# Cast resin dry-type distribution transformer, 630 kVA

## Who needs it, and why
Commercial buildings, hospitals and small factories take power at 10 kV and use it at 400 V. Their transformer stands indoors, near people, where oil would need a pit and fire protection.

## Goals
- 630 kVA continuous, three-phase, 50 Hz; 10 kV delta to 400 V star, neutral brought out, group Dyn11.
- Ratio adjustable by two steps of 2.5% each way, by hand, with the unit dead.
- Impedance 6%, within a tenth of that.
- Natural air cooling in a 40 °C room; average winding rise within 100 K.
- At most 8 kW lost at full load.
- Survives a short circuit at the 400 V terminals for 2 s.
- A failed phase can be replaced without scrapping the rest.

## Limits
- 1,500 mm long, 1,000 mm deep, 1,450 mm high; 2,300 kg.
- Storage and starting at −25 °C.
- High-voltage tests: 35 kV for a minute, 75 kV impulse. Bare high-voltage metal at least 125 mm from earthed metal.
- Open construction is accepted: the room is locked.

## Must fit
- Floor: four M16 studs on 820 × 820 mm, standing 25 to 30 mm high.
- High-voltage cables: lugs for M12, each pulling up to 500 N.
- Low-voltage and neutral busbars: 80 mm wide, four 13.5 mm holes on 40 × 40 mm, 20 mm from the end. In a fault a bar pushes sideways with 1,050 N.
- Site earth: M12 lug.
- Crane: shackles for 30 mm holes.
- The site's relay reads one three-wire Pt100 signal per phase.

## Commercial
- 500 units a year.
- Middle of the market: price matters, but so do losses and a long life.

**Design reasoning**

## What the ratings ask for

The line currents are 630,000 / (√3 × 10,000) = 36.4 A and 630,000 / (√3 × 400) = 909 A. At about 6% impedance a fault on the low-voltage (LV) side draws some 15.2 kA. The frame must carry about 2,000 kg, and I let two lugs take it all: 9.8 kN each.

## Turns, core and flux

Each LV phase gives 231 V. With 20 turns that is 11.55 V a turn. The core has six packet widths and a net section of 323 cm², so the flux density is 11.55 / (4.44 × 50 × 0.0323) = 1.61 T. Nineteen turns would give 1.70 T, too close to saturation.

The core section is 180 × 212 mm, and the tie plates make it deeper still. A round coil would need a bore radius of about 126 mm to pass their corners. I make the coils oblong: two arcs of 104 mm radius, centred 25 mm before and behind the limb's axis. That saves 22 mm of radius, and so 44 mm of limb pitch. The pitch is 435 mm, which leaves 17 mm between coils.

The sheets are 0.3 mm grain-oriented steel, sheared with mitres and step-lapped. No sheet is drilled. The upper yoke is laced in last, so a coil can be lifted off later.

## Low voltage: foil

Twenty turns of rectangular wire at 909 A would need many transposed strands. Copper foil of 660 × 0.7 mm does it in one piece, at 2.0 A/mm². Its current can also spread to match the high-voltage (HV) winding's height, which keeps axial fault forces down. The foil lies in two packs with a 10 mm air duct between them.

Aluminium foil would fit the length limit, but equal loss asks for 1.6 times the section, and so larger coils and longer yokes. I choose copper.

## High voltage: discs in resin

Full-height layers of 4 mm wire would hold about 150 turns each, with 300 × 11.55 V = 3.5 kV between the ends of neighbouring layers. I wind narrow discs instead, one turn to a layer, so the film between turns sees only 11.55 V.

Each section is two discs joined at the bore, and both its ends come out on the outside. No lead has to cross a turn. Four main sections have 206 turns each and four tap sections 21. Epoxy is cast round them under vacuum, 4 mm thick at the bore and 5 mm outside, with glass mesh against cracks.

The copper of the two windings is 42 mm apart. With a mean winding height of 657 mm, that sets the impedance at 5.9%. A 3 mm wound barrier divides the air in the gap.

## Changing taps and closing the delta

A tap switch would add contacts that must withstand the impulse test, for a job done a few times in a life. Six threaded inserts in a zigzag and one bolted copper link do the same. The link joins any two neighbours and leaves 908, 887, 866, 845 or 824 turns in circuit.

Three copper tubes, 15 mm in diameter with a 3 mm wall, close the delta in front of the coils. A tube is about nine times as stiff as a 22 mm wide flat of equal section, so even the longest, at 996 mm between holes, needs no support on the way. The long rod is cranked 95 mm out to pass the two short ones. Coil A then lies between lines A and B, which gives group 11.

## A frame that squeezes, lifts and presses

Bolts through the yokes would cost core section and need insulating. Eight M12 studs pass outside the core's ends instead, and draw together four clamps of 120 × 50 × 5 mm steel tube. The price is a long span between studs, so each clamp is cambered 2.2 mm and the studs pull it straight.

Twelve pressure screws hold the coils down with 3 kN each. The six on one clamp act 29.5 mm outside the tie plates, and roll it with 18,000 × 0.0295 = 531 N·m. An open channel of this size has under a hundredth of the tube's torsional stiffness.

Six tie plates, 70 × 8 mm, join the upper clamps to the lower. Each carries 6 kN from two screws, and 6.5 kN as its share of a 2 g lift. At the pin hole that is 12,500 / (33 × 8) = 47 MPa.

Each coil stands between four epoxy blocks below and four above, on 8 mm silicone pads. Air enters between the lower blocks.

## Processes at 500 a year

- **Steel frame:** sawn tube, angle and flat bar, drilled in jigs; laser-cut plate, folded for the foot brackets; turned pins and bosses. No dedicated press tools are needed.
- **Windings:** wound on mandrels. The HV coil stays on its mandrel until the resin has cured.
- **Blocks and insulators:** epoxy gelled under pressure in closed moulds, with drafted faces. There are 24 blocks a unit, so the moulds pay.
- **Copper connections:** flat bar bent and drilled; tube pressed flat at its ends and pierced, which saves a brazed lug.
- **Strips and sticks:** sawn from pultruded or laminated stock.

Fasteners, Pt100 probes, junction box, terminal strip, glands, cable clips, heat-shrink sleeves and labels are bought.

## Order of assembly

1. Weld the fittings to the clamps and paint them.
2. Stack the lower yoke and limbs; add ties and bands; fit lower clamps and feet; stand the core up.
3. Set the lower blocks. Lower the HV coils, barriers and LV coils, and wedge them.
4. Set probes and upper blocks, and lace the upper yoke with its earth strap.
5. Fit the upper clamps and tighten the studs; run down and lock the pressure screws, press the coils with the thrust nuts, and set the studs again.
6. Fit sensor wiring, neutral bar, tap links, rods, insulators and leads; test.

## Check against the brief

- **Voltages and group:** met by calculation; ratio and group to be confirmed on test.
- **Taps:** met. The five positions suit 10,485, 10,242, 10,000, 9,757 and 9,515 V, within 0.2% of the ideal steps.
- **Impedance:** met, 5.9% calculated; 5.4 to 6.6% is allowed.
- **Continuous rating and winding rise:** to be tested. Some 5.9 kW leaves about 13 m² of coil and duct surface, or 450 W/m². The 10 mm duct is the likely hot spot, so the probes sit there. The rise is to be worked out first, and the duct widened if it passes 100 K.
- **Loss:** to be tested. About 60 litres of copper at 1.95 A/mm² lose 5.5 kW when hot; with stray loss and the core I expect 7.2 kW. The core's share, about 1.3 kW, runs day and night. A site with a strict no-load limit would need better steel or a lower flux.
- **Short circuit:** heating is met, as 33 A/mm² for 2 s warms the windings by about 15 K from 140 °C, and copper may reach 350 °C. The forces are to be worked out, then tested.
- **Replacing a phase:** met. Each coil is separate, but the upper clamps must come off and the yoke be unlaced.
- **Size:** met, 1,362 × 880 × 1,290 mm over the outlet gland, feet and rear lugs, within 1,500 × 1,000 × 1,450 mm.
- **Mass:** met on estimate, 2,000 kg of 2,300.
- **−25 °C:** to be tested. The pads are squeezed 2.4 mm over both ends of a coil, and cooling gives back only about 0.5 mm, but the resin may crack; its strain over the copper must be calculated.
- **HV clearance:** met, 140 mm from bare metal to the clamp for the 125 asked.
- **HV tests:** to be tested. There are three weak spots. Neighbouring coils have only 17 mm of air between them: up to 4.4 kV/mm at 75 kV, more than air alone withstands, so their resin must hold. At each finish bar, the LV winding's outer terminal bar, the gap to the HV coil narrows to 28 mm of air and the 3 mm barrier: up to 2.7 kV/mm at 75 kV. Between phases, the long rod passes 77 mm in front of a bare tap bolt on the middle coil and 80 mm from the short rods, and relies on its sleeve as well as on air. Before release the fields at all three must be calculated; where they don't hold, the limb pitch, the main gap or the rod's crank must grow.
- **Cables, busbars, earth, shackles, relay:** met; the holes and threads are those given.
- **Floor:** the holes fit, but the nuts may not go on. The floor joint is tight: inside the foot 15 mm is left above a 30 mm stud, and a standard M16 nut is up to 14.8 mm high. The tube's tolerance can use up the rest, so the foot must be taller, or the buyer asked about thin nuts.
- **Cable pull:** met. 500 N at the cable lug stresses the insulator's waist to about 10 MPa, and the brass stud, where it leaves its first nut, to about 115 MPa. Cast epoxy breaks at some 100 MPa, and drawn brass yields from about 170.
- **Busbar push:** to be tested. Without help from its spacer, the bar would see about 27 MPa in bending and 83 MPa in twist. Soft copper yields at less, so the spacer's share must be worked out.
- **Cost:** not costed. Copper is the first thing to question.
- **Long life:** not shown; it needs the hot-spot temperature and a partial-discharge measurement.

One more trade-off stays with the shop: the clamping depends on the camber, and on two different stud torques at each end, so both must be gauged.

design.py (build123d, millimetres) builds the pieces and their assembly, and ends with product, the parts list, where each made piece names the folder of its shop programs. Its other words: bodies: what moves as one, the first standing still; joins: how the copies of a body hold; joints: a tree, each at 0 in the pose drawn; order: each copy with the way it comes from, and how far; show: about six seconds of the product at work; yearly: how many are made in a year; spec: the ratings, loads, sizes and flows of such a product; tools: tool points with their payload; harnesses: wires and cables with their ends, holds and runs, cut to length. Part 1 of 4:

FILE: design.py
"""Three-phase cast resin dry-type transformer: 630 kVA, 10 kV delta to 400 V star, 6%, natural air.

The HV side faces -y. Phases A, B and C stand from left to right.
"""
from functools import cache
from math import acos, asin, atan2, cos, degrees, dist, hypot, pi, radians, sin, sqrt, tan

from build123d import *


# ---------------------------------------------------------------- ratings
KVA, HZ, HV_VOLTS, LV_VOLTS = 630, 50, 10000, 400
HV_AMPS, LV_AMPS = (round(1000 * KVA / sqrt(3) / volts, 1) for volts in (HV_VOLTS, LV_VOLTS))  # in each line
HV_CLASS_KV = 12
SLING_PULL, CABLE_PULL, FAULT_PUSH = 9800, 500, 1050  # N: half the weight on one lug; a cable on an HV stud; the site's bars on an LV bar in a short circuit

# ---------------------------------------------------------------- sizes: sheet and plate
GAUGE = {0.5: 0.46, 1.5: 1.52, 3: 3.04, 5: 4.76, 8: 7.94, 10: 9.53, 12: 12.7}  # the stock thickness for each metric one

# ---------------------------------------------------------------- sizes: base
FOOT_W, FOOT_H, FOOT_WALL, FOOT_R, FOOT_L = 100, 50, 5, 7, 880
FOOT_PITCH = 820
ANCHOR_D, ANCHOR_PITCH = 18, FOOT_PITCH  # standard base, 820 x 820 for M16 studs, whose nuts go on through the open ends
DAMPER_T, DAMPER_NOTCH = 5, (18, 12)  # rubber pads under the brackets
BRACKET_H, BRACKET_T, BRACKET_R = 30, GAUGE[5], 5
BRACKET_L = 48  # it stops short of the tie plate's foot
YOKE_SEAT_W, YOKE_STEP_PLAY = FOOT_W - 2 * FOOT_R, 1.5

# ---------------------------------------------------------------- sizes: core
LIMB_PITCH = 435
LIMBS = (-LIMB_PITCH, 0, LIMB_PITCH)
PACKETS = ((180, 50), (170, 64), (155, 77), (135, 89), (115, 98), (95, 106))  # sheet width and half stack, 323 cm2 net
CORE_W, CORE_Y = PACKETS[0][0], PACKETS[-1][1]
WINDOW_H = 790
LAMINATION_T, STACKING = 0.3, 0.96  # the sheet, and its share of the stack
LAP_STEPS, LAP_STEP = 5, 4  # the stagger of the step-lap joints
YOKE_PITCH = WINDOW_H + CORE_W
LOWER_YOKE_Z = FOOT_H + DAMPER_T + CORE_W / 2
UPPER_YOKE_Z = LOWER_YOKE_Z + YOKE_PITCH
CORE_Z = LOWER_YOKE_Z + YOKE_PITCH / 2
TIE_W = 70
TIE_T, TIE_END = 8, 50  # its thickness, and its insulated length under the lower pin
SEAT_PACKETS = PACKETS[:-4:-1]  # the upper clamps bear on these three, from the outermost inward
SEAT_TOP = SEAT_PACKETS[-1][0] / 2  # above the yoke's middle
TIE_BOTTOM, TIE_TOP = -YOKE_PITCH / 2 - TIE_END, YOKE_PITCH / 2 + SEAT_TOP
TIE_L = TIE_TOP - TIE_BOTTOM
TIE_INSULATION_W = 80
TIE_INSULATION_T, TIE_WRAP_T = 5, 0.5
TIE_STACK = TIE_INSULATION_T + TIE_T + 2 * TIE_WRAP_T
PIN_D, PIN_SEAT, PIN_HOLE, PIN_CHAMFER = 35.6, 36, 37, 1
PIN_OUT, PIN_POCKET_D, PIN_POCKET = 11, 40, 3  # each pin passes right through its plate, into a pocket in the insulation
PIN_WELD = 3  # depth of the weld groove round it in the clamp's wall
TIE_HOLE_PITCH = YOKE_PITCH - (PIN_HOLE - PIN_D)
PACKER_L, PACKER_W, PACKER_SQUEEZE = 150, 40, 2
BAND_W, BAND_T, BAND_PITCH, BANDS = 50, 1, 190, 4
WEDGE_W, FACE_WEDGE_W, FRONT_WEDGE_T, WEDGE_NOSE = 30, 40, 6, 60  # the nose is an angle

# ---------------------------------------------------------------- sizes: clamps
CLAMP_L, CLAMP_H, CLAMP_D, CLAMP_WALL, CLAMP_R = 1340, 120, 50, 5, 8
CLAMP_IN = CORE_Y + TIE_STACK
CLAMP_Y, CLAMP_OUT = CLAMP_IN + CLAMP_D / 2, CLAMP_IN + CLAMP_D
LOWER_CLAMP_Z = FOOT_H + DAMPER_T + BRACKET_H + CLAMP_H / 2
UPPER_CLAMP_Z = 1135
BED_Z, TOP_Z = LOWER_CLAMP_Z + CLAMP_H / 2, UPPER_CLAMP_Z + CLAMP_H / 2
LOWER_STUDS = [(side * x, z) for side in (-1, 1) for x, z in ((537, 26), (568, -26))]  # from the clamp's middle
UPPER_STUDS = [(side * x, z) for side in (-1, 1) for x, z in ((543, 31), (574, -21))]
ACCESS_D = 30
PIN_L = CLAMP_D - CLAMP_WALL + PIN_OUT
# Of each pair, the stud nearer the coils pulls 12 kN (29 N m) and the other 5 kN (12 N m), set again once the coils are pressed. That offsets
# the 531 N m with which the pressure screws roll a clamp: the core bears at z 1145 and z 140, in the middle third of each seat.
STUD_L, STUD_TAKE_UP = 320, 10  # they can draw the clamps this much closer
# A free clamp is cambered, and the studs draw it straight: the centre limb then takes 4 kN, each outer limb 11.5 and each packer 3.4.
CAMBER, CAMBER_X = 2.2, 180  # laid on the centre tie, it stands this far off the outer ones; and where its two sets lie
STUD_SLEEVE_D, STUD_SLEEVE_BORE, STUD_SLEEVE_L = 16, 12.4, 2 * CLAMP_IN - STUD_TAKE_UP
STUD_PLATE_L, STUD_PLATE_H, STUD_PLATE_T, STUD_PLATE_R = 72, 97, GAUGE[12], 5
STUD_PLATE_SHIFT = 2.5  # toward the tighter stud
STUD_PLATE_Y = CLAMP_IN + CLAMP_WALL + STUD_PLATE_T / 2
LUG_BASE, LUG_TOP, LUG_T, LUG_R, LUG_EYE, LUG_EYE_DROP = 93, 63, GAUGE[10], 6, 30, 29
FRONT_LUG_X, FRONT_LUG_H = 348, 81
REAR_LUG_X, REAR_LUG_H = 450, 95  # stands above the neutral bar
EARTH_BOSS_D, EARTH_BOSS_L, EARTH_BOSS_CHAMFER, EARTH_BOSS_X = 30, 25, 1, 625
CLEAT_L, CLEAT_LEG, CLEAT_T = 60, 25, 4  # stock angle
CLEAT_HOLE, CLEAT_BOLT_PITCH, CLEAT_BOLT_Z = 10, 32, 15  # two M8
EARTH_TIE_ENDS = (BED_Z - CLAMP_H - CLEAT_LEG - CORE_Z, TOP_Z + CLEAT_LEG - CORE_Z)
EARTH_TIE_HOLES = [(side * CLEAT_BOLT_PITCH / 2, end + inward * (CLEAT_LEG - CLEAT_BOLT_Z)) for end, inward in zip(EARTH_TIE_ENDS, (1, -1)) for side in (-1, 1)]
TIE_CLEAT_L, TIE_CLEAT_LEG, TIE_CLEAT_T = 20, 20, 3  # stock angle
TIE_CLEAT_HOLE, TIE_CLEAT_BOLT_Z = 8, 12  # one M6
TIE_PLATE_BOTTOM, TIE_BOLT_Y = (BED_Z - CLAMP_H - drop - CORE_Z for drop in (TIE_CLEAT_LEG, TIE_CLEAT_BOLT_Z))
STRAP_X, STRAP_W, STRAP_T, STRAP_R = -135, 20, GAUGE[0.5], 1
STRAP_EYE_D, STRAP_EYE_HOLE, STRAP_EYE_Y, STRAP_EYE_Z = 27, 15, -154, 18
STRAP_TUCK_Y, STRAP_DROP, STRAP_BOLT_Y = -PACKETS[3][1], 70, -138

# ---------------------------------------------------------------- sizes: coils
COIL_Z, COIL_H = 262, 728
COIL_TOP = COIL_Z + COIL_H
ARC_Y = 25  # the coils are oblong: their two arcs are centred this far before and behind the limb's axis
LV_TUBE_R, LV_TUBE_T, LV_TUBE_FLAT = 104, 2, 123
FOIL_TURNS, FOIL_W, FOIL_T, PACK_T, DUCT = 20, 660, 0.7, 9, 10  # two packs with an air duct between
VOLTS_A_TURN = LV_VOLTS / sqrt(3) / FOIL_TURNS
FOIL_R, LV_BUILD = LV_TUBE_R + LV_TUBE_T, 2 * PACK_T + DUCT
DUCT_R = FOIL_R + PACK_T + DUCT / 2
EDGE_H = (COIL_H - FOIL_W) / 2
WRAP_T = 1.5
STICK_W, STICK_R, STICK_WAIST = 8, 1.5, 5
FRONT_STICKS, REAR_STICKS = range(-75, 76, 25), (-75, -50, 50, 75)  # degrees from the y axis
BARRIER_R, BARRIER_T, BARRIER_OVER = 155, 3, 6
BARRIER_PLAY = 3  # lets the pads settle without loading the barrier
HV_R, HV_EDGE_R = 209, 3
HV_BORE_R = 172
FACE_Y, FACE_W = 245, 140
FACE_STEP, FACE_DRAFT = 5, 5  # the terminal face stands proud of the facets; its sides lean by this angle
SECTION_R, SECTION_BUILD, SECTION_GAP = 176, 28, 10
DISC_GAP, CROSSOVER_T, CROSSOVER_PLAY = 6, 2, 5  # each section is two discs, joined at the bore
SECTIONS = ["Main section"] * 2 + ["Tap section"] * 4 + ["Main section"] * 2  # from the bottom; the winding is broken in the middle
SECTION_TURNS = {"Main section": 206, "Tap section": 21}
SECTION_STRIP = {"Main section": (54, 0.2), "Tap section": (6.3, 2)}
DISC_H = {"Main section": 60, "Tap section": 7}  # the strip with its film
CROSSOVER_W = DISC_H["Main section"] + 2 * CROSSOVER_PLAY
SECTION_PITCHES = [2 * DISC_H[name] + DISC_GAP + SECTION_GAP for name in SECTIONS]
GAP_ZS = [(COIL_H - sum(SECTION_PITCHES)) / 2 + sum(SECTION_PITCHES[:k]) for k in range(len(SECTIONS) + 1)]  # the middle of the gap under each section, and over the last
SECTION_ZS = [z + SECTION_GAP / 2 for z in GAP_ZS[:-1]]
MAT_ZS = [z - SECTION_GAP / 2 for z in GAP_ZS]
DISC_SPACER_ZS = [z + DISC_H[name] for name, z in zip(SECTIONS, SECTION_ZS)]
MESH_R, MESH_T = SECTION_R + SECTION_BUILD, 2  # the glass that binds the winding until it is cast, and then reinforces the resin
FACE_MESH_Y, FACE_MESH_W, FACE_MESH_R = 240, 126, 3  # its inside, where it passes over the leads
MESH_HOLE, MESH_WINDOW_W = 20, 160  # round each insert; and in the first wrap, round the leads' feet
MESH_Z, MESH_H = MAT_ZS[0], COIL_H - 2 * MAT_ZS[0]
BOSS_D, BOSS_TIP_D, BOSS_H, BOSS_R = 38, 28, 25, 2
INSERT_PROUD = 1  # lugs bear on brass, clear of the resin
TERMINAL_Y = FACE_Y + BOSS_H + INSERT_PROUD
TOP_TERMINAL, BOTTOM_TERMINAL = (0, 590), (0, 105)  # x and z on the coil
TAP_Z, TAP_ACROSS, TAP_STEP = 349, 54, 26
TAPS = [((-1) ** k * TAP_ACROSS / 2, TAP_Z + (2.5 - k) * TAP_STEP) for k in range(6)]  # a zigzag from the top; neighbours are linked
LINKED_TAP, PIVOT_TAP = 2, 3
CAPPED_TAPS = [k for k in range(len(TAPS)) if k not in (LINKED_TAP, PIVOT_TAP)]
LINK_L, LINK_ANGLE = hypot(TAP_ACROSS, TAP_STEP), degrees(atan2(TAP_STEP, TAP_ACROSS))
LINK_W, LINK_T = 22, GAUGE[3]
CAP_D, CAP_H, CAP_CROWN_R, CAP_EDGE_R = 31, 15, 24, 8
CAP_BORE, CAP_MOUTH, CAP_GRIP = 21, 22, 0.8  # the socket is this much under the bolt's flats
CAP_BARBS, CAP_BARB_D, CAP_BARB_ARC = 3, 19, 20  # they catch behind the flat washer
WIRE_D, WIRE_R, WIRE_BED = 4, 5, 0.03  # cast-in leads; the foot of each is bedded on the outermost turn of a disc
WIRE_Y, WIRE_RAMP = 237, 14  # they run this far out, which they reach within the ramp
LINE_FOOT = (40, 65, 42)  # from the terminal: the foot's x, and the heights of its tip and its bend
TAP_FEET = {  # for each tap: the sections whose ends it joins, their gap, the foot's x, and its tip and its bend above that gap
    "First tap lead": ((4,), 4, 40, 4, 14),
    "Second tap lead": ((3,), 4, -54, -12, -2),
    "Third tap lead": ((4, 5), 5, 54, 12, -15),
    "Fourth tap lead": ((2, 3), 3, -68, -12, 17),
    "Fifth tap lead": ((5, 6), 6, 68, 25, -14),
    "Sixth tap lead": ((1, 2), 2, -54, 12, -30),
}
LINKED_GAPS, SECTION_LINK_X, SECTION_LINK_L = (1, 7), 30, 50  # between the main sections
COIL_INSERT_D, COIL_INSERT_L, COIL_INSERT_THREAD, COIL_INSERT_TAIL_D, COIL_INSERT_TAIL = 18, 39, 24, 12, 9
WIRE_HOLE = 4.1

# ---------------------------------------------------------------- sizes: coil supports
BLOCK_W, BLOCK_FROM, BLOCK_TO, BLOCK_R, BLOCK_DRAFT = 50, FOIL_R, 214, 2, 1
LOWER_BLOCK_ANGLE, UPPER_BLOCK_ANGLE = 45, 41  # from the y axis
LOWER_BLOCK_H, UPPER_BLOCK_H = COIL_Z - BED_Z, 46  # with their pads
HEEL_L, HEEL_H = 10, 10  # the lower blocks are stepped over the yoke
DIMPLE_D, DIMPLE_DEPTH, DIMPLE_Z = 6, 3, 13  # in the outer end of each block
PAD_L, PAD_W, PAD_T, PAD_R, PAD_RS = 37, 44, 8, 3, (127.5, 192.5)
PAD_PROUD, PAD_PLAY, PAD_SEAT_R = 4.5, 0.5, 6  # the rest of each pad lies in a seat in its block
PAD_SQUEEZE = 1.2  # at each end of the coil, under 3 kN a block; cooling to -25 C gives back 0.25 of it
RIB_FROM, RIB_H, RIB_PLAY = 149, 8, 1  # centres the barrier and the HV coil
PRESS_R = (CLAMP_Y - ARC_Y) / cos(radians(UPPER_BLOCK_ANGLE))  # screws and spigots stand where the blocks cross the middle of the clamps
SPIGOT_R = (CLAMP_Y - ARC_Y) / cos(radians(LOWER_BLOCK_ANGLE))
PRESS_XS = [x + side * PRESS_R * sin(radians(UPPER_BLOCK_ANGLE)) for x in LIMBS for side in (-1, 1)]
SPIGOT_XS = [x + side * SPIGOT_R * sin(radians(LOWER_BLOCK_ANGLE)) for x in LIMBS for side in (-1, 1)]
SPIGOT_HOLE, SPIGOT_PLAY = 16, 1
DISC_D, DISC_T, DISC_PLAY = 30, GAUGE[3], 1
DISC_SUNK = 2.5  # under the block's top, so that the thrust nut on its spring washer stands just clear
PRESS_SCREW_L, PRESS_TIP = 70, 8  # the tip reaches this far through the disc, into a socket in the block
SOCKET_D, SOCKET_DEPTH = 13.5, 12

# ---------------------------------------------------------------- sizes: HV connections
POST_Z, POST_D, POST_L, POST_WAIST_D, POST_HEAD, POST_FOOT = 1166, 60, 140, 44, 12, 14
POST_RIBS, POST_RIB_PITCH, POST_RIB_TIP, POST_RIB_ROOT = 7, 11, 4, 7
POST_INSERT_D, POST_INSERT_L, POST_INSERT_THREAD = 22, 40, 28
POST_BOSS_D, POST_BOSS_SEAT, POST_BOSS_L, POST_BOSS_THREAD, POST_BOSS_CHAMFER = 23.6, 24, CLAMP_D - CLAMP_WALL, 22, 1.5
POST_STUD_L, POST_STUD_OUT = 40, 18
POST_TIP_Y = CLAMP_OUT + POST_L
HV_STUD_L, HV_STUD_OUT = 80, 55
TAG_W, TAG_H, TAG_DROP, TAG_EYE_D, TAG_NECK, TAG_R, TAG_T = 30, 23, 36, 23, 14, 3, GAUGE[1.5]
TUBE_D, TUBE_WALL = 15, 3
PALM_W, PALM_T, PALM_TAPER = 21.8, 2 * TUBE_WALL, 1.2 * TUBE_D  # the tube pressed flat: lug M10 and lug M12
PALM_SLIT = 0.04  # what is left of the bore where the palm begins
ROD_PALM, LEAD_PALM = 24, 16  # flat length inward of the hole
ROD_BOLTS, LEAD_BOLTS = (10, 10), (10, 12)
ROD_SLOT = 3  # both holes of a straight rod are drawn out by this, for the play of the coils on their blocks
SLEEVE_T, SLEEVE_GRIP = 1, 0.08  # heat-shrink sleeves stay stretched on what they cover
LEAD_BOW, LEAD_BOW_Z, LEAD_STRAIGHT, LEAD_R = 131, 145, 60, 90
CRANK_START, CRANK_END, CRANK_OUT, CRANK_DROPS, CRANK_R = 56, 138, 95, (7, 29), 25

# ---------------------------------------------------------------- sizes: LV connections
BAR_W, BAR_T, BAR_R, BAR_SLOPE = 80, 8, 16, 30
BAR_EDGE_R = 2  # the finish bar faces the HV winding
BAR_HOLE, BAR_HOLE_PITCH = 13.5, 40  # standard bar end 80; round the M10 star bolts these holes let each coil stand 3.5 off
STANDOFF_L, STANDOFF_D, SPACER_D, LV_GROOVE = 50, 40, 60, 4
START_Y = LV_TUBE_FLAT + LV_TUBE_T + BAR_T / 2  # middle of each bar in the coil
FINISH_Y = START_Y + BAR_T + 2 * PACK_T
NEUTRAL_Y, NEUTRAL_Z, NEUTRAL_PAD_X = 216, 1220, -148
STAR_Y = NEUTRAL_Y + BAR_T  # middle of each bar behind the clamp
PHASE_Y = STAR_Y + BAR_T + STANDOFF_L
START_BEND_Z, FINISH_BEND_Z, PHASE_TOP = 1012, 1002, 1250
BAR_FOOT, STAR_TOP = COIL_Z + EDGE_H, NEUTRAL_Z + BAR_W / 2
SPACER_Z, SPACER_PITCH = 1119, 32
TAB_X, TAB_W, TAB_T = 330, 50, GAUGE[8]
TAB_SLOT = 8  # the standoffs follow the neutral bar to the height of the pressed coils
TAB_Y = NEUTRAL_Y - BAR_T / 2 - STANDOFF_L
BARE = 3  # sleeves stop this far short of a joint
LV_INSERT_D, LV_INSERT_L, LV_INSERT_THREAD = 16, 22, 15
KEY_W, KEY_DEPTH, INSERT_CHAMFER, INSERT_MOUTH = 4, 1, 1, 0.3  # on all the inserts

# ---------------------------------------------------------------- sizes: labels and sensors
LABEL_T = 0.5
CLAMP_LABEL, CLAMP_LABEL_AT = (146, 82), (187, 1142)
COIL_LABEL, COIL_LABEL_Z = (117, 72), 948
RATING_PLATE = (80, 30)
PROBE_ANGLE, PROBE_SIDES = 62, (1, -1, -1)
PROBE_D, PROBE_L = 4, 30  # short enough to be drawn out by its lead under the yoke
WELL_BORE, WELL_L, PLUG_D, PLUG_L = 8, 160, 7.7, 10
BUNG_L, BUNG_RIM, BUNG_GRIP = 10, 3, 0.5
SHELF_W, SHELF_L, SHELF_T = 60, 140, GAUGE[8]
BOX_W, BOX_L, BOX_H, BOX_LID, BOX_WALL, BOX_R, BOX_RAIL = 80, 125, 33, 7, 3, 6, 12
BOX_X, BOX_Y, BOX_Z, BOX_FIXING = -630, 45, 1160, 104
GLAND_Z, GLAND_PITCH, GLAND_H, GLAND_THREAD = 18, 24, 22, 8
OUTLET_Y = 40  # the site's cable leaves by the frame's end on the LV side, away from the coils and the HV leads
GLAND_HOLE, GLAND_FLATS, GLAND_NUT_H = 12.3, 15, 2.8  # standard gland hole M12
CABLE_D, SITE_CABLE_D = 3.6, 6.3  # from each probe, and to the site's temperature relay
TERMINAL_STRIP_POLES, TERMINAL_STRIP_PITCH, TERMINAL_STRIP_HOLE = 10, 8, 2.7  # a fixing hole between each two poles
TERMINAL_STRIP_L, TERMINAL_STRIP_W, TERMINAL_STRIP_H = 79, 16.5, 13
TERMINAL_STRIP_TUBE, TERMINAL_STRIP_BORE = 4.4, 2.8  # the brass tube of each pole
TERMINAL_STRIP_SCREW, TERMINAL_STRIP_HEAD, TERMINAL_STRIP_SY = 2.5, 4, 4.2  # its screws: thread, head and place from the middle
POLE_Z, POLE_TOP = 1.2 + TERMINAL_STRIP_TUBE / 2, 6.4
CLIP_W, CLIP_T, CLIP_LEGS, CLIP_BEND, CLIP_HOLE = 12, 0.8, 1.8, 1.5, 5.3
LINER_W, LINER_T = 14.4, 1.5
CLIP_REACH, LINER_RUN, LINER_ARC = {4: 11, 7: 12}, {4: 3.21, 7: 4.36}, {4: 268, 7: 278}  # by bore
CLIP_BORES, CLIP_Y = {255: 4, 100: 4, -180: 7, -385: 7, -520: 7}, 141  # by x; and the line of their screws

# ---------------------------------------------------------------- sizes: standard fasteners, by thread
PITCH = {2.5: 0.45, 4: 0.7, 5: 0.8, 6: 1, 8: 1.25, 10: 1.5, 12: 1.75}
CLEARANCE = {4: 4.5, 5: 5.5, 10: 11, 12: 13.5}
LUG_HOLE = {10: 10.5, 12: 13}
TAP_DRILL, DRILL_POINT = {10: 8.5, 12: 10.2}, 118
FLATS = {6: 10, 8: 13, 10: 16, 12: 18}
HEAD_H = {6: 4, 8: 5.3, 10: 6.4, 12: 7.5}
NUT_H = {10: 8.4, 12: 10.8}
THIN_NUT_H, NYLOC_H, NYLOC_COLLAR_D = 6, 14.4, 16.9  # M12
PAN_HEAD = {2.5: (5, 2.1), 4: (8, 3.1), 5: (9.5, 3.7)}
WASHER = {5: (5.3, 10, 1), 6: (6.4, 12, 1.6), 8: (8.4, 16, 1.6), 10: (10.5, 20, 2), 12: (13, 24, 2.5)}  # bore, outside, thickness
LARGE_WASHER = (10.5, 30, 2.5)
SPRING_WASHER = {4: (4.1, 7.6, 0.9), 5: (5.1, 9.2, 1.2), 6: (6.1, 11.8, 1.6), 8: (8.1, 14.8, 2), 10: (10.2, 18.1, 2.2), 12: (12.2, 21.1, 2.5)}
CONICAL_WASHER = (10.5, 23, 2.5)  # DIN 6796, pressed flat
M12_STACK, M10_STACK, M8_STACK, M6_STACK, M5_STACK = (WASHER[thread][2] + SPRING_WASHER[thread][2] for thread in (12, 10, 8, 6, 5))
LARGE_STACK = LARGE_WASHER[2] + SPRING_WASHER[10][2]

ON_BASE = (Align.CENTER, Align.CENTER, Align.MIN)
HANGING = (Align.CENTER, Align.CENTER, Align.MAX)


# ---------------------------------------------------------------- outlines
def taut(circles):
    """The face inside a band drawn tight round circles (x, y, radius), taken anticlockwise."""
    pairs = zip(circles, circles[1:] + circles[:1])
    leave = [degrees(atan2(b[1] - a[1], b[0] - a[0]) - acos((a[2] - b[2]) / dist(a[:2], b[:2]))) for a, b in pairs]
    with BuildSketch() as face:
        with BuildLine():
            arcs = [CenterArc((x, y), r, leave[k - 1], (leave[k] - leave[k - 1]) % 360) for k, (x, y, r) in enumerate(circles)]
            for k, arc in enumerate(arcs):
                Line(arcs[k - 1] @ 1, arc @ 0)
        make_face()
    return face.sketch


def oblong_ring(radius, wall):
    with BuildSketch() as ring:
        SlotCenterToCenter(2 * ARC_Y, 2 * (radius + wall), rotation=90)
        SlotCenterToCenter(2 * ARC_Y, 2 * radius, rotation=90, mode=Mode.SUBTRACT)
    return ring.sketch


def turn_over_bar(radius, bar_y, cover):
    """A turn of that radius, drawn tight over a bar at the rear, which it passes at the distance cover."""
    right = [(0, ARC_Y, radius), (BAR_W / 2 - BAR_EDGE_R, bar_y + BAR_T / 2 - BAR_EDGE_R, BAR_EDGE_R + cover)]
    return taut([(0, -ARC_Y, radius), *right, *[(-x, y, r) for x, y, r in reversed(right)]])


def inner_turn(build):
    """The outline of the LV coil's inner pack at that build; at the rear it lies over the start bar."""
    return turn_over_bar(FOIL_R + build, START_Y, build)


def outer_turn(build):
    """The outer pack lies flat on the inner one at the rear: the start bar takes the duct's room, and the main gap keeps its own."""
    with BuildSketch() as turn:
        SlotCenterToCenter(2 * ARC_Y, 2 * (FOIL_R + PACK_T + DUCT + build), rotation=90)
        split(bisect_by=Plane.XZ.offset(-START_Y - BAR_T / 2 - PACK_T - build))
        fillet(turn.vertices().group_by(Axis.Y)[-1], BAR_EDGE_R + PACK_T + build)
    return turn.sketch


def foil_pack(turn):
    with BuildSketch() as pack:
        add(turn(PACK_T))
        add(turn(0), mode=Mode.SUBTRACT)
    return pack.sketch


def make_slab(length, width, thickness):
    with BuildPart() as slab:
        Box(length, width, thickness, align=ON_BASE)
    return slab.part


def make_ring(bore, outside, length):
    with BuildPart() as ring:
        Cylinder(outside / 2, length, align=ON_BASE)
        Hole(bore / 2)
    return ring.part


# ---------------------------------------------------------------- base and clamps
def make_foot():
    with BuildPart() as foot:
        with BuildSketch(Plane.XZ):
            with Locations((0, FOOT_H / 2)):
                RectangleRounded(FOOT_W, FOOT_H, FOOT_R)
                RectangleRounded(FOOT_W - 2 * FOOT_WALL, FOOT_H - 2 * FOOT_WALL, FOOT_R - FOOT_WALL, mode=Mode.SUBTRACT)
        extrude(amount=FOOT_L / 2, both=True)
        with GridLocations(0, ANCHOR_PITCH, 1, 2):
            Hole(ANCHOR_D / 2, FOOT_WALL)
        with GridLocations(0, 2 * CLAMP_Y, 1, 2):
            Hole(CLEARANCE[12] / 2)
            Hole(ACCESS_D / 2, FOOT_WALL)  # lets the bolt and its socket in
    return foot.part


def make_foot_bracket():
    with BuildPart() as bracket:
        with BuildSketch(Plane.XZ):
            with Locations((0, BRACKET_H)):
                RectangleRounded(FOOT_W, 2 * BRACKET_H, BRACKET_R + BRACKET_T)
                RectangleRounded(FOOT_W - 2 * BRACKET_T, 2 * (BRACKET_H - BRACKET_T), BRACKET_R, mode=Mode.SUBTRACT)
        extrude(amount=-BRACKET_L)
        split(bisect_by=Plane.XY.offset(BRACKET_H), keep=Keep.BOTTOM)
        with Locations((0, CLAMP_D / 2)):
            Hole(CLEARANCE[12] / 2)
    return bracket.part


def make_damping_pad():
    with BuildPart() as pad:
        with BuildSketch():
            Rectangle(FOOT_W, BRACKET_L, align=(Align.CENTER, Align.MIN))
            Rectangle(*DAMPER_NOTCH, align=(Align.CENTER, Align.MIN), mode=Mode.SUBTRACT)
        extrude(amount=DAMPER_T)
        with Locations((0, CLAMP_D / 2)):
            Hole(CLEARANCE[12] / 2)
    return pad.part


def make_yoke_pad():
    """Carries the core on the foot, insulated, and keeps its hum out of the floor."""
    return make_slab(YOKE_SEAT_W, 2 * CORE_Y, DAMPER_T)


def make_yoke_step():
    """Stands on the yoke pad, with a tread under each of the yoke's narrower packets."""
    with BuildPart() as step:
        for (_, start), (width, _) in zip(PACKETS, PACKETS[1:]):
            with BuildSketch():
                with Locations((0, CORE_Y - YOKE_STEP_PLAY)):
                    Rectangle(YOKE_SEAT_W, CORE_Y - start - 2 * YOKE_STEP_PLAY, align=(Align.CENTER, Align.MAX))
            extrude(amount=(CORE_W - width) / 2, taper=BLOCK_DRAFT)
    return step.part


def clamp_tube(studs, pin_z):
    """A yoke clamp along x, as the studs draw it straight, its +y wall toward the core. The stud plates bear on the inside of that wall."""
    with BuildPart() as clamp:
        with BuildSketch(Plane.YZ):
            RectangleRounded(CLAMP_D, CLAMP_H, CLAMP_R)
            RectangleRounded(CLAMP_D - 2 * CLAMP_WALL, CLAMP_H - 2 * CLAMP_WALL, CLAMP_R - CLAMP_WALL, mode=Mode.SUBTRACT)
        extrude(amount=CLAMP_L / 2, both=True)
        with Locations(Plane.XZ.offset(CLAMP_D / 2)):
            with Locations(*studs):
                Hole(ACCESS_D / 2, CLAMP_WALL)
        with Locations(*[facing_rear(x, CLAMP_D / 2, z) for x, z in studs]):
            Hole(CLEARANCE[12] / 2, CLAMP_WALL)
        with Locations(*[facing_rear(x, CLAMP_D / 2, pin_z) for x in LIMBS]):
            CounterSinkHole(PIN_SEAT / 2, PIN_SEAT / 2 + PIN_WELD, CLAMP_WALL, counter_sink_angle=90)
    return clamp.part


def make_lower_clamp():
    with BuildPart() as clamp:
        add(clamp_tube(LOWER_STUDS, LOWER_YOKE_Z - LOWER_CLAMP_Z))
        with Locations(*[(x, 0, CLAMP_H / 2) for x in SPIGOT_XS]):
            Hole(SPIGOT_HOLE / 2, CLAMP_WALL)
    return clamp.part


def upper_clamp():
    with BuildPart() as clamp:
        add(clamp_tube(UPPER_STUDS, UPPER_YOKE_Z - UPPER_CLAMP_Z))
        with Locations(*[(x, 0, -CLAMP_H / 2) for x in PRESS_XS]):
            Hole(12 / 2, CLAMP_WALL)  # M12 for the pressure screws; the nut under the wall takes their thrust
    return clamp.part


def make_hv_clamp():
    with BuildPart() as clamp:
        add(upper_clamp())
        with Locations(Plane.XZ.offset(CLAMP_D / 2)):
            with Locations(*[(x, POST_Z - UPPER_CLAMP_Z) for x in LIMBS]):
                Hole(POST_BOSS_SEAT / 2, CLAMP_WALL)
        with Locations((STRAP_X, STRAP_BOLT_Y + CLAMP_Y, CLAMP_H / 2)):
            Hole(5 / 2, CLAMP_WALL)  # M5 for the core's earth strap
    return clamp.part


def make_lv_clamp():
    with BuildPart() as clamp:
        add(upper_clamp(), rotation=(0, 0, 180))
        with Locations(*[(x, CLIP_Y - CLAMP_Y, CLAMP_H / 2) for x in CLIP_BORES]):
            Hole(5 / 2, CLAMP_WALL)  # M5 for the cable clips
    return clamp.part


def lug_plate(height):
    with BuildPart() as lug:
        with BuildSketch() as plate:
            Polygon((-LUG_BASE / 2, 0), (LUG_BASE / 2, 0), (LUG_TOP / 2, height), (-LUG_TOP / 2, height), align=None)
            fillet(plate.vertices().group_by(Axis.Y)[-1], LUG_R)
            with Locations((0, height - LUG_EYE_DROP)):
                Circle(LUG_EYE / 2, mode=Mode.SUBTRACT)
        extrude(amount=LUG_T)
    return lug.part


def make_lifting_lug():
    return lug_plate(FRONT_LUG_H)


def make_rear_lug():
    return lug_plate(REAR_LUG_H)


def make_neutral_tab():
    with BuildPart() as tab:
        with BuildSketch():
            Circle(TAB_W / 2)
            Rectangle(TAB_W, NEUTRAL_Z - TOP_Z, align=(Align.CENTER, Align.MAX))
            SlotCenterToCenter(TAB_SLOT, CLEARANCE[10], rotation=90, mode=Mode.SUBTRACT)
        extrude(amount=TAB_T)
    return tab.part


def make_box_shelf():
    with BuildPart() as shelf:
        with Locations((0, CLAMP_IN - BOX_Y - SHELF_L / 2)):
            Box(SHELF_W, SHELF_L, SHELF_T, align=ON_BASE)
        fillet(shelf.edges().filter_by(Axis.Z).group_by(Axis.Y)[0], BOX_R)
        with GridLocations(0, BOX_FIXING, 1, 2):
            Hole(4 / 2)  # M4
    return shelf.part


def make_earth_boss():
    with BuildPart() as boss:
        Cylinder(EARTH_BOSS_D / 2, EARTH_BOSS_L, align=ON_BASE)
        chamfer(boss.edges().sort_by(Axis.Z)[-1], EARTH_BOSS_CHAMFER)
        Hole(12 / 2)  # M12 for the site's earth lug
    return boss.part


def angle_cleat(length, leg, wall, hole, bolt_z, bolts):
    """Its flat leg is welded to a clamp, and its upright one, bare, is bolted to a tie plate."""
    with BuildPart() as cleat:
        with BuildSketch(Plane.YZ):
            Rectangle(leg, wall, align=Align.MIN)
            Rectangle(wall, leg, align=Align.MIN)
        extrude(amount=length / 2, both=True)
        with Locations(facing_rear(0, wall, bolt_z)):
            with GridLocations(CLEAT_BOLT_PITCH, 0, bolts, 1):
                Hole(hole / 2, wall)
    return cleat.part


def make_earth_cleat():
    return angle_cleat(CLEAT_L, CLEAT_LEG, CLEAT_T, CLEAT_HOLE, CLEAT_BOLT_Z, bolts=2)


def make_tie_cleat():
    """Earths an outer tie plate. It hangs inside the foot bracket, through whose mouth a socket reaches the bolt."""
    return angle_cleat(TIE_CLEAT_L, TIE_CLEAT_LEG, TIE_CLEAT_T, TIE_CLEAT_HOLE, TIE_CLEAT_BOLT_Z, bolts=1)


def make_post_boss():
    """Stands on the clamp's rear wall and is welded flush into the front one, so that an insulator is changed from outside."""
    with BuildPart() as blank:
        Cylinder(POST_BOSS_D / 2, POST_BOSS_L, align=HANGING)
        chamfer(blank.edges().filter_by(GeomType.CIRCLE), POST_BOSS_CHAMFER)
    return tapped(blank.part, 12, POST_BOSS_THREAD)


def make_stud_sleeve():
    """Keeps the stud off the core's end. It stops short of both clamps, so that all the stud's pull goes into the yoke."""
    return make_ring(STUD_SLEEVE_BORE, STUD_SLEEVE_D, STUD_SLEEVE_L)


def between_studs(studs):
    """The middle of the pair at a clamp's right end."""
    return (Vector(studs[-2]) + Vector(studs[-1])) / 2


def make_stud_plate():
    """Slid into the clamp's end, it leads the load of two nuts to the tube's corners, so that the wall doesn't dish."""
    with BuildPart() as plate:
        with BuildSketch():
            with Locations((0, STUD_PLATE_SHIFT)):
                RectangleRounded(STUD_PLATE_L, STUD_PLATE_H, STUD_PLATE_R)
        extrude(amount=STUD_PLATE_T)
        with Locations(*[Vector(stud) - between_studs(LOWER_STUDS) for stud in LOWER_STUDS[-2:]]):
            Hole(CLEARANCE[12] / 2)
    return plate.part


# ---------------------------------------------------------------- core
def stepped_stack(sheet):
    """Packets of mitred sheets that lie square to y; sheet(h, lap) gives the corners of one of half width h, where the limbs stand lap high."""
    with BuildPart() as stack:
        start = 0
        for width, end in PACKETS:
            book = (end - start) / LAP_STEPS  # the steps repeat every ten sheets, and are drawn once in each packet
            for step in range(LAP_STEPS):
                with BuildSketch(Plane.XZ.offset(start + step * book)):
                    Polygon(*sheet(width / 2, (step - LAP_STEPS // 2) * LAP_STEP), align=None)
                    Rectangle(2 * LIMB_PITCH + width, YOKE_PITCH + width, mode=Mode.INTERSECT)  # the tips are clipped at the core's corners
                extrude(amount=book)
            start = end
        mirror(about=Plane.XZ)
    return stack.part


def make_outer_limb():
    end = YOKE_PITCH / 2
    return stepped_stack(lambda h, lap: [(x, z + lap) for x, z in ((h, -end - h), (h, end + h), (-h, end - h), (-h, h - end))])


def make_centre_limb():
    end = YOKE_PITCH / 2
    return stepped_stack(lambda h, lap: [(x, z + lap) for x, z in ((0, -end), (h, h - end), (h, end - h), (0, end), (-h, end - h), (-h, h - end))])


def yoke_sheet(h, lap):
    """Mitred at both ends, with a V notch for the centre limb in its upper edge."""
    end = LIMB_PITCH + lap
    return [(-end - h, -h), (end + h, -h), (end - h, h), (h - lap, h), (0, lap), (lap - h, h), (h - end, h)]


def make_lower_yoke():
    return stepped_stack(yoke_sheet)


def make_upper_yoke():
    with BuildPart() as yoke:
        add(stepped_stack(lambda h, lap: [(-x, -z) for x, z in yoke_sheet(h, -lap)]))
        with Locations((STRAP_X, STRAP_TUCK_Y - STRAP_T / 2, TOP_Z - STRAP_DROP - UPPER_YOKE_Z)):
            Box(STRAP_W, STRAP_T, STRAP_DROP, align=ON_BASE, mode=Mode.SUBTRACT)  # no sheet is cut here: the next packet is laced over the earth strap
    return yoke.part


def tie_plate(bottom, top):
    """Held taut by the two pressure screws beside it, each set to 3 kN (7 N m): the pins bear on the outer side of each hole."""
    with BuildPart() as plate:
        with Locations((0, (bottom + top) / 2)):
            Box(TIE_W, top - bottom, TIE_T, align=ON_BASE)
        with GridLocations(0, TIE_HOLE_PITCH, 1, 2):
            Hole(PIN_HOLE / 2)
    return plate.part


def make_tie_plate():
    """On the outer limbs, where the studs pinch it between clamp and core. Its bare foot is bolted to the lower clamp, which earths it."""
    with BuildPart() as plate:
        add(tie_plate(TIE_PLATE_BOTTOM, TIE_TOP))
        with Locations((0, TIE_BOLT_Y)):
            Hole(6 / 2)  # M6
    return plate.part


def make_earth_tie():
    """The centre limb's tie plate. Its bare ends are bolted to both clamps, which bonds the upper one to earth and keeps the plate on its pins."""
    with BuildPart() as plate:
        add(tie_plate(*EARTH_TIE_ENDS))
        with Locations(*EARTH_TIE_HOLES):
            Hole(8 / 2)  # M8
    return plate.part


def make_tie_pin():
    """Stands on the clamp's far wall and is welded in the groove of the near one; the bead is dressed flush, under the tie plate."""
    with BuildPart() as pin:
        Cylinder(PIN_D / 2, PIN_L, align=HANGING)
        chamfer(pin.edges().filter_by(GeomType.CIRCLE), PIN_CHAMFER)
    return pin.part


def tie_wrap_blank():
    with BuildPart() as blank:
        with BuildSketch(Plane.XZ.offset(-TIE_TOP)):
            with Locations((0, TIE_T / 2)):
                RectangleRounded(TIE_W + 2 * TIE_WRAP_T, TIE_T + 2 * TIE_WRAP_T, TIE_WRAP_T)
                Rectangle(TIE_W, TIE_T, mode=Mode.SUBTRACT)
        extrude(amount=TIE_L)
    return blank.part


def make_tie_wrap():
    """Insulates the earthed tie plate from the LV coil, and from the start bar where that leaves the coil."""
    with BuildPart() as wrap:
        add(tie_wrap_blank())
        with GridLocations(0, TIE_HOLE_PITCH, 1, 2):
            Hole(PIN_HOLE / 2)
    return wrap.part


def make_tie_insulation():
    with BuildPart() as strip:
        with Locations((0, TIE_TOP - TIE_L / 2)):
            Box(TIE_INSULATION_W, TIE_L, TIE_INSULATION_T, align=ON_BASE)
        with Locations(Plane.XY.offset(TIE_INSULATION_T)):
            with GridLocations(0, YOKE_PITCH, 1, 2):
                Hole(PIN_POCKET_D / 2, PIN_POCKET)
    return strip.part


def shoulder_outline():
    """Its corners: the height above the yoke's middle, and the place outward of the core's face."""
    risers = [width / 2 + YOKE_STEP_PLAY for width, _ in SEAT_PACKETS[:-1]] + [SEAT_TOP]
    treads = [(y, depth - CORE_Y) for (_, depth), low, high in zip(SEAT_PACKETS[1:], risers, risers[1:]) for y in (low, high)]
    return [(risers[0], 0), *treads, (SEAT_TOP, 0)]


def make_yoke_shoulder():
    """Fills the upper yoke's steps behind a tie, and so carries the clamp's seat up past the upper studs."""
    with BuildPart() as shoulder:
        with BuildSketch(Plane.YZ):
            Polygon(*shoulder_outline(), align=None)
        extrude(amount=TIE_INSULATION_W / 2, both=True)
    return shoulder.part


def make_yoke_packer():
    """A rubber strip, drawn at its free thickness: it presses the yoke between the limbs, and follows the stack as it settles."""
    return make_slab(PACKER_L, PACKER_W, TIE_STACK + PACKER_SQUEEZE)


def make_limb_band():
    quarter = [(width / 2, depth) for width, depth in PACKETS[:4]] + [(TIE_W / 2 + TIE_WRAP_T, CLAMP_IN)]
    half = quarter + [(-x, y) for x, y in reversed(quarter)]
    corners = half + [(-x, -y) for x, y in half]
    with BuildPart() as band:
        with BuildSketch():
            add(taut([(x, y, BAND_T) for x, y in corners]))
            Polygon(*corners, align=None, mode=Mode.SUBTRACT)
        extrude(amount=BAND_W / 2, both=True)
    return band.part


def wedge(thickness, width):
    """Driven down between the limb's bands, at x = 0, and the LV tube."""
    with BuildPart() as strip:
        with BuildSketch(Plane.XZ):
            Polygon((0, thickness * tan(radians(WEDGE_NOSE))), (thickness, 0), (thickness, COIL_H), (0, COIL_H), align=None)
        extrude(amount=width / 2, both=True)
    return strip.part


def make_limb_wedge():
    return wedge(LV_TUBE_R - CORE_W / 2 - BAND_T, WEDGE_W)


def make_front_wedge():
    return wedge(FRONT_WEDGE_T, FACE_WEDGE_W)


def make_rear_wedge():
    return wedge(LV_TUBE_FLAT - CLAMP_IN - BAND_T, FACE_WEDGE_W)


def make_earth_strap():
    """Laid between two packets while the upper yoke is laced, gripped when that is clamped, and bolted to the clamp; its eye takes the clip of the core insulation test."""
    tuck, level = STRAP_TUCK_Y - STRAP_T / 2, STRAP_T / 2
    with BuildPart() as strap:
        with BuildLine(Plane.YZ) as path:
            FilletPolyline((tuck, -STRAP_DROP), (tuck, level), (STRAP_EYE_Y, level), (STRAP_EYE_Y, STRAP_EYE_Z), radius=STRAP_R + STRAP_T / 2)
        with BuildSketch(Plane.XY.offset(-STRAP_DROP)):
            with Locations((0, tuck)):
                Rectangle(STRAP_W, STRAP_T)
        sweep(path=path.line)
        eye = Plane((0, STRAP_EYE_Y, STRAP_EYE_Z), z_dir=(0, -1, 0))
        with Locations(eye):
            Cylinder(STRAP_EYE_D / 2, STRAP_T)
            Hole(STRAP_EYE_HOLE / 2, STRAP_T)
        with Locations((0, STRAP_BOLT_Y)):
            Hole(CLEARANCE[5] / 2)
    return strap.part


# ---------------------------------------------------------------- LV coil
def make_lv_tube():
    with BuildPart() as tube:
        for wall, mode in ((LV_TUBE_T, Mode.ADD), (0, Mode.SUBTRACT)):
            with BuildSketch():
                SlotCenterToCenter(2 * ARC_Y, 2 * (LV_TUBE_R + wall), rotation=90)
                split(bisect_by=Plane.XZ.offset(-LV_TUBE_FLAT - wall))  # the seat of the start bar
            extrude(amount=COIL_H, mode=mode)
    return tube.part


def make_lv_winding():
    with BuildPart() as winding:
        with BuildSketch():
            add(foil_pack(inner_turn))
            add(foil_pack(outer_turn))
        extrude(amount=FOIL_W)
    return winding.part


def make_inner_edge_band():
    with BuildPart() as band:
        extrude(foil_pack(inner_turn), EDGE_H)
    return band.part


def make_outer_edge_band():
    with BuildPart() as band:
        extrude(foil_pack(outer_turn), EDGE_H)
    return band.part


def make_lv_wrap():
    """Binds the last turn and the finish bar; strips of it fill the hollows beside the bar, where air would discharge."""
    with BuildPart() as wrap:
        with BuildSketch():
            add(turn_over_bar(FOIL_R + LV_BUILD + WRAP_T, FINISH_Y, WRAP_T))
            add(outer_turn(PACK_T), mode=Mode.SUBTRACT)
            with Locations((0, FINISH_Y - BAR_T / 2)):
                RectangleRounded(BAR_W, 2 * BAR_T, BAR_EDGE_R, mode=Mode.SUBTRACT)
        extrude(amount=COIL_H)
    return wrap.part


def make_duct_stick():
    flute = (STICK_W - STICK_WAIST) / 2
    with BuildPart() as stick:
        with BuildSketch():  # dog-bone section
            RectangleRounded(STICK_W, DUCT, STICK_R)
            with GridLocations(STICK_WAIST + 4 * flute, 0, 2, 1):
                Circle(2 * flute, mode=Mode.SUBTRACT)
        extrude(amount=COIL_H)
    return stick.part


def make_probe_well():
    return make_ring(WELL_BORE, DUCT, WELL_L)


def make_well_plug():
    """Stops the probe at the winding's hot spot, and keeps the duct's draught off it."""
    with BuildPart() as plug:
        Cylinder(PLUG_D / 2, PLUG_L, align=ON_BASE)
    return plug.part


def make_barrier():
    with BuildPart() as barrier:
        extrude(oblong_ring(BARRIER_R, BARRIER_T), COIL_H + 2 * BARRIER_OVER - BARRIER_PLAY)
    return barrier.part


# ---------------------------------------------------------------- LV bars
START_CRANK = (START_Y, START_BEND_Z, STAR_Y)
FINISH_CRANK = (FINISH_Y, FINISH_BEND_Z, PHASE_Y)


def bar_path(crank, bottom, top):
    """Corners (y, z) of a bar that rises from the coil, slopes out under the clamp and rises behind it."""
    inner, bend, outer = crank
    return [(inner, bottom), (inner, bend), (outer, bend + (outer - inner) * tan(radians(BAR_SLOPE))), (outer, top)]

def bar_section(sleeve):
    with BuildSketch() as section:
        if sleeve:
            RectangleRounded(BAR_W + 2 * SLEEVE_T, BAR_T + 2 * SLEEVE_T, BAR_EDGE_R + SLEEVE_T)
            RectangleRounded(BAR_W - 2 * SLEEVE_GRIP, BAR_T - 2 * SLEEVE_GRIP, BAR_EDGE_R - SLEEVE_GRIP, mode=Mode.SUBTRACT)
        else:
            RectangleRounded(BAR_W, BAR_T, BAR_EDGE_R)
    return section.sketch


def cranked_bar(crank, bottom, top, sleeve=False):
    with BuildPart() as bar:
        with BuildLine(Plane.YZ) as path:
            FilletPolyline(*bar_path(crank, bottom, top), radius=BAR_R)
        with BuildSketch(Plane.XY.offset(bottom)):
            with Locations((0, crank[0])):
                add(bar_section(sleeve))
        sweep(path=path.line)
    return bar.part


def facing_rear(x, y, z):
    return Pos(x, y, z) * Rot(0, 0, 180) * Rot(90, 0, 0)


def facing_front(x, y, z):
    return Pos(x, y, z) * Rot(90, 0, 0)


def make_start_bar():
    with BuildPart() as bar:
        add(cranked_bar(START_CRANK, BAR_FOOT, STAR_TOP))
        with Locations(facing_rear(0, STAR_Y, NEUTRAL_Z)):
            with GridLocations(BAR_HOLE_PITCH, BAR_HOLE_PITCH, 2, 2):
                Hole(BAR_HOLE / 2, BAR_T)
        with Locations(facing_rear(0, STAR_Y, SPACER_Z)):
            Hole(CLEARANCE[10] / 2, BAR_T)
    return bar.part


def make_finish_bar():
    with BuildPart() as bar:
        add(cranked_bar(FINISH_CRANK, BAR_FOOT, PHASE_TOP))
        with Locations(facing_rear(0, PHASE_Y, PHASE_TOP - BAR_W / 2)):
            with GridLocations(BAR_HOLE_PITCH, BAR_HOLE_PITCH, 2, 2):
                Hole(BAR_HOLE / 2, BAR_T)
        with Locations(facing_rear(0, PHASE_Y, SPACER_Z)):
            with GridLocations(0, SPACER_PITCH, 1, 2):
                Hole(CLEARANCE[10] / 2, BAR_T)
    return bar.part


def make_neutral_bar():
    with BuildPart() as bar:
        with BuildSketch(Plane.YZ):
            add(bar_section(sleeve=False))
        extrude(amount=LIMB_PITCH + BAR_W / 2, both=True)
        with Locations(*[(x, 0) for x in (*LIMBS, NEUTRAL_PAD_X)]):
            with GridLocations(BAR_HOLE_PITCH, BAR_HOLE_PITCH, 2, 2):
                Hole(BAR_HOLE / 2)
        with GridLocations(2 * TAB_X, 0, 2, 1):
            Hole(BAR_HOLE / 2)
    return bar.part


def make_start_sleeve():
    """Heat-shrink sleeve, trimmed away where the spacer and the washer bear."""
    with BuildPart() as sleeve:
        add(cranked_bar(START_CRANK, COIL_TOP + BARE, NEUTRAL_Z - BAR_W / 2 - BARE, sleeve=True))
        with Locations(facing_rear(0, STAR_Y + BAR_T / 2, SPACER_Z)):
            Hole((SPACER_D + SLEEVE_T) / 2, BAR_T / 2)
        with Locations(facing_front(0, STAR_Y - BAR_T / 2, SPACER_Z)):
            Hole((LARGE_WASHER[1] + SLEEVE_T) / 2, BAR_T / 2)
    return sleeve.part


def make_finish_sleeve():
    with BuildPart() as sleeve:
        add(cranked_bar(FINISH_CRANK, COIL_TOP, PHASE_TOP - BAR_W - BARE, sleeve=True))
        with Locations(facing_front(0, PHASE_Y - BAR_T / 2, SPACER_Z)):
            Hole((SPACER_D + SLEEVE_T) / 2, BAR_T / 2)
        with Locations(facing_rear(0, PHASE_Y + BAR_T / 2, SPACER_Z)):
            with GridLocations(0, SPACER_PITCH, 1, 2):
                Hole((LARGE_WASHER[1] + SLEEVE_T) / 2, BAR_T / 2)
    return sleeve.part


def make_neutral_sleeve(left, right):
    """Covers the neutral bar between the joints at left and right."""
    start, end = left + BAR_W / 2 + BARE, right - BAR_W / 2 - BARE
    with BuildPart() as sleeve:
        with BuildSketch(Plane.YZ.offset(start)):
            add(bar_section(sleeve=True))
        extrude(amount=end - start)
        for z, seat in ((BAR_T / 2, STANDOFF_D), (-BAR_T / 2, LARGE_WASHER[1])):
            with Locations((-TAB_X, 0, z), (TAB_X, 0, z)):
                Hole((seat + SLEEVE_T) / 2, BAR_T / 2)
    return sleeve.part


# ---------------------------------------------------------------- inserts and insulators
def insert_blank(d, length):
    """A cast-in insert before drilling, its face at z = 0. Its groove keys it in the resin against the pull, its knurl against the torque."""
    with BuildPart() as blank:
        Cylinder(d / 2, length, align=HANGING)
        chamfer(blank.edges().sort_by(Axis.Z)[0], INSERT_CHAMFER)
        with BuildSketch(Plane.XZ):
            with Locations((d / 2, -length / 2)):
                Rectangle(2 * KEY_DEPTH, KEY_W)
        revolve(axis=Axis.Z, mode=Mode.SUBTRACT)
    return blank.part


def drill_depths(thread, depth):
    """Where the full diameter ends under a blind thread of that depth, and where the drill's point does."""
    full = depth + 2 * PITCH[thread]
    return full, full + TAP_DRILL[thread] / 2 / tan(radians(DRILL_POINT / 2))


def tapped(blank, thread, depth):
    core, major, (full, point) = TAP_DRILL[thread] / 2, thread / 2, drill_depths(thread, depth)
    with BuildPart() as insert:
        add(blank)
        with BuildSketch(Plane.XZ):
            Polygon((0, 0), (0, -point), (core, -full), (core, -depth), (major, -depth), (major, -INSERT_MOUTH), (major + INSERT_MOUTH, 0), align=None)
        revolve(axis=Axis.Z, mode=Mode.SUBTRACT)
    return insert.part


def coil_insert_blank():
    with BuildPart() as blank:
        add(insert_blank(COIL_INSERT_D, COIL_INSERT_L - COIL_INSERT_TAIL))
        Cylinder(COIL_INSERT_TAIL_D / 2, COIL_INSERT_L, align=HANGING)
        chamfer(blank.edges().sort_by(Axis.Z)[0], INSERT_CHAMFER)
    return blank.part


def make_coil_insert():
    with BuildPart() as insert:
        add(tapped(coil_insert_blank(), 10, COIL_INSERT_THREAD))
        with Locations(Plane((0, 0, WIRE_Y - TERMINAL_Y), z_dir=(1, 0, 0))):
            Hole(WIRE_HOLE / 2)  # the lead is brazed in here
    return insert.part


def make_post_insert():
    return tapped(insert_blank(POST_INSERT_D, POST_INSERT_L), 12, POST_INSERT_THREAD)


def make_lv_insert():
    return tapped(insert_blank(LV_INSERT_D, LV_INSERT_L), 10, LV_INSERT_THREAD)


FLIP = Rot(180, 0, 0)
POST_INSERTS = [FLIP, Pos(0, 0, POST_L)]
STANDOFF_INSERTS = [FLIP, Pos(0, 0, STANDOFF_L)]
SPACER_INSERTS = [FLIP, *[Pos(0, side * SPACER_PITCH / 2, STANDOFF_L) for side in (-1, 1)]]


def make_hv_insulator():
    outer, waist, flank = POST_D / 2, POST_WAIST_D / 2, (POST_RIB_ROOT - POST_RIB_TIP) / 2
    corners = [(outer, 0), (outer, POST_FOOT), (waist, POST_FOOT + flank)]
    for k in range(1, POST_RIBS + 1):
        z = POST_FOOT + k * POST_RIB_PITCH
        corners += [(waist, z - POST_RIB_TIP - flank), (outer, z - POST_RIB_TIP), (outer, z), (waist, z + flank)]
    corners += [(waist, POST_L - POST_HEAD - flank), (outer, POST_L - POST_HEAD), (outer, POST_L)]
    with BuildPart() as post:
        with BuildSketch(Plane.XZ) as profile:
            Polygon((0, 0), *corners, (0, POST_L), align=None)
            fillet(profile.vertices().filter_by_position(Axis.X, waist, outer), flank)
        revolve(axis=Axis.Z)
        with Locations(*POST_INSERTS):
            add(insert_blank(POST_INSERT_D, POST_INSERT_L), mode=Mode.SUBTRACT)
    return post.part


def lv_insulator(d, inserts):
    with BuildPart() as post:
        with BuildSketch(Plane.XZ) as profile:
            Rectangle(d / 2, STANDOFF_L, align=Align.MIN)
            with Locations(*[(d / 2, k * STANDOFF_L / 4) for k in (1, 2, 3)]):
                Circle(LV_GROOVE / 2, mode=Mode.SUBTRACT)
            fillet(profile.vertices().group_by(Axis.X)[-1], 1)
        revolve(axis=Axis.Z)
        with Locations(*inserts):
            add(insert_blank(LV_INSERT_D, LV_INSERT_L), mode=Mode.SUBTRACT)
    return post.part


def make_bar_spacer():
    return lv_insulator(SPACER_D, SPACER_INSERTS)


def make_neutral_standoff():
    return lv_insulator(STANDOFF_D, STANDOFF_INSERTS)
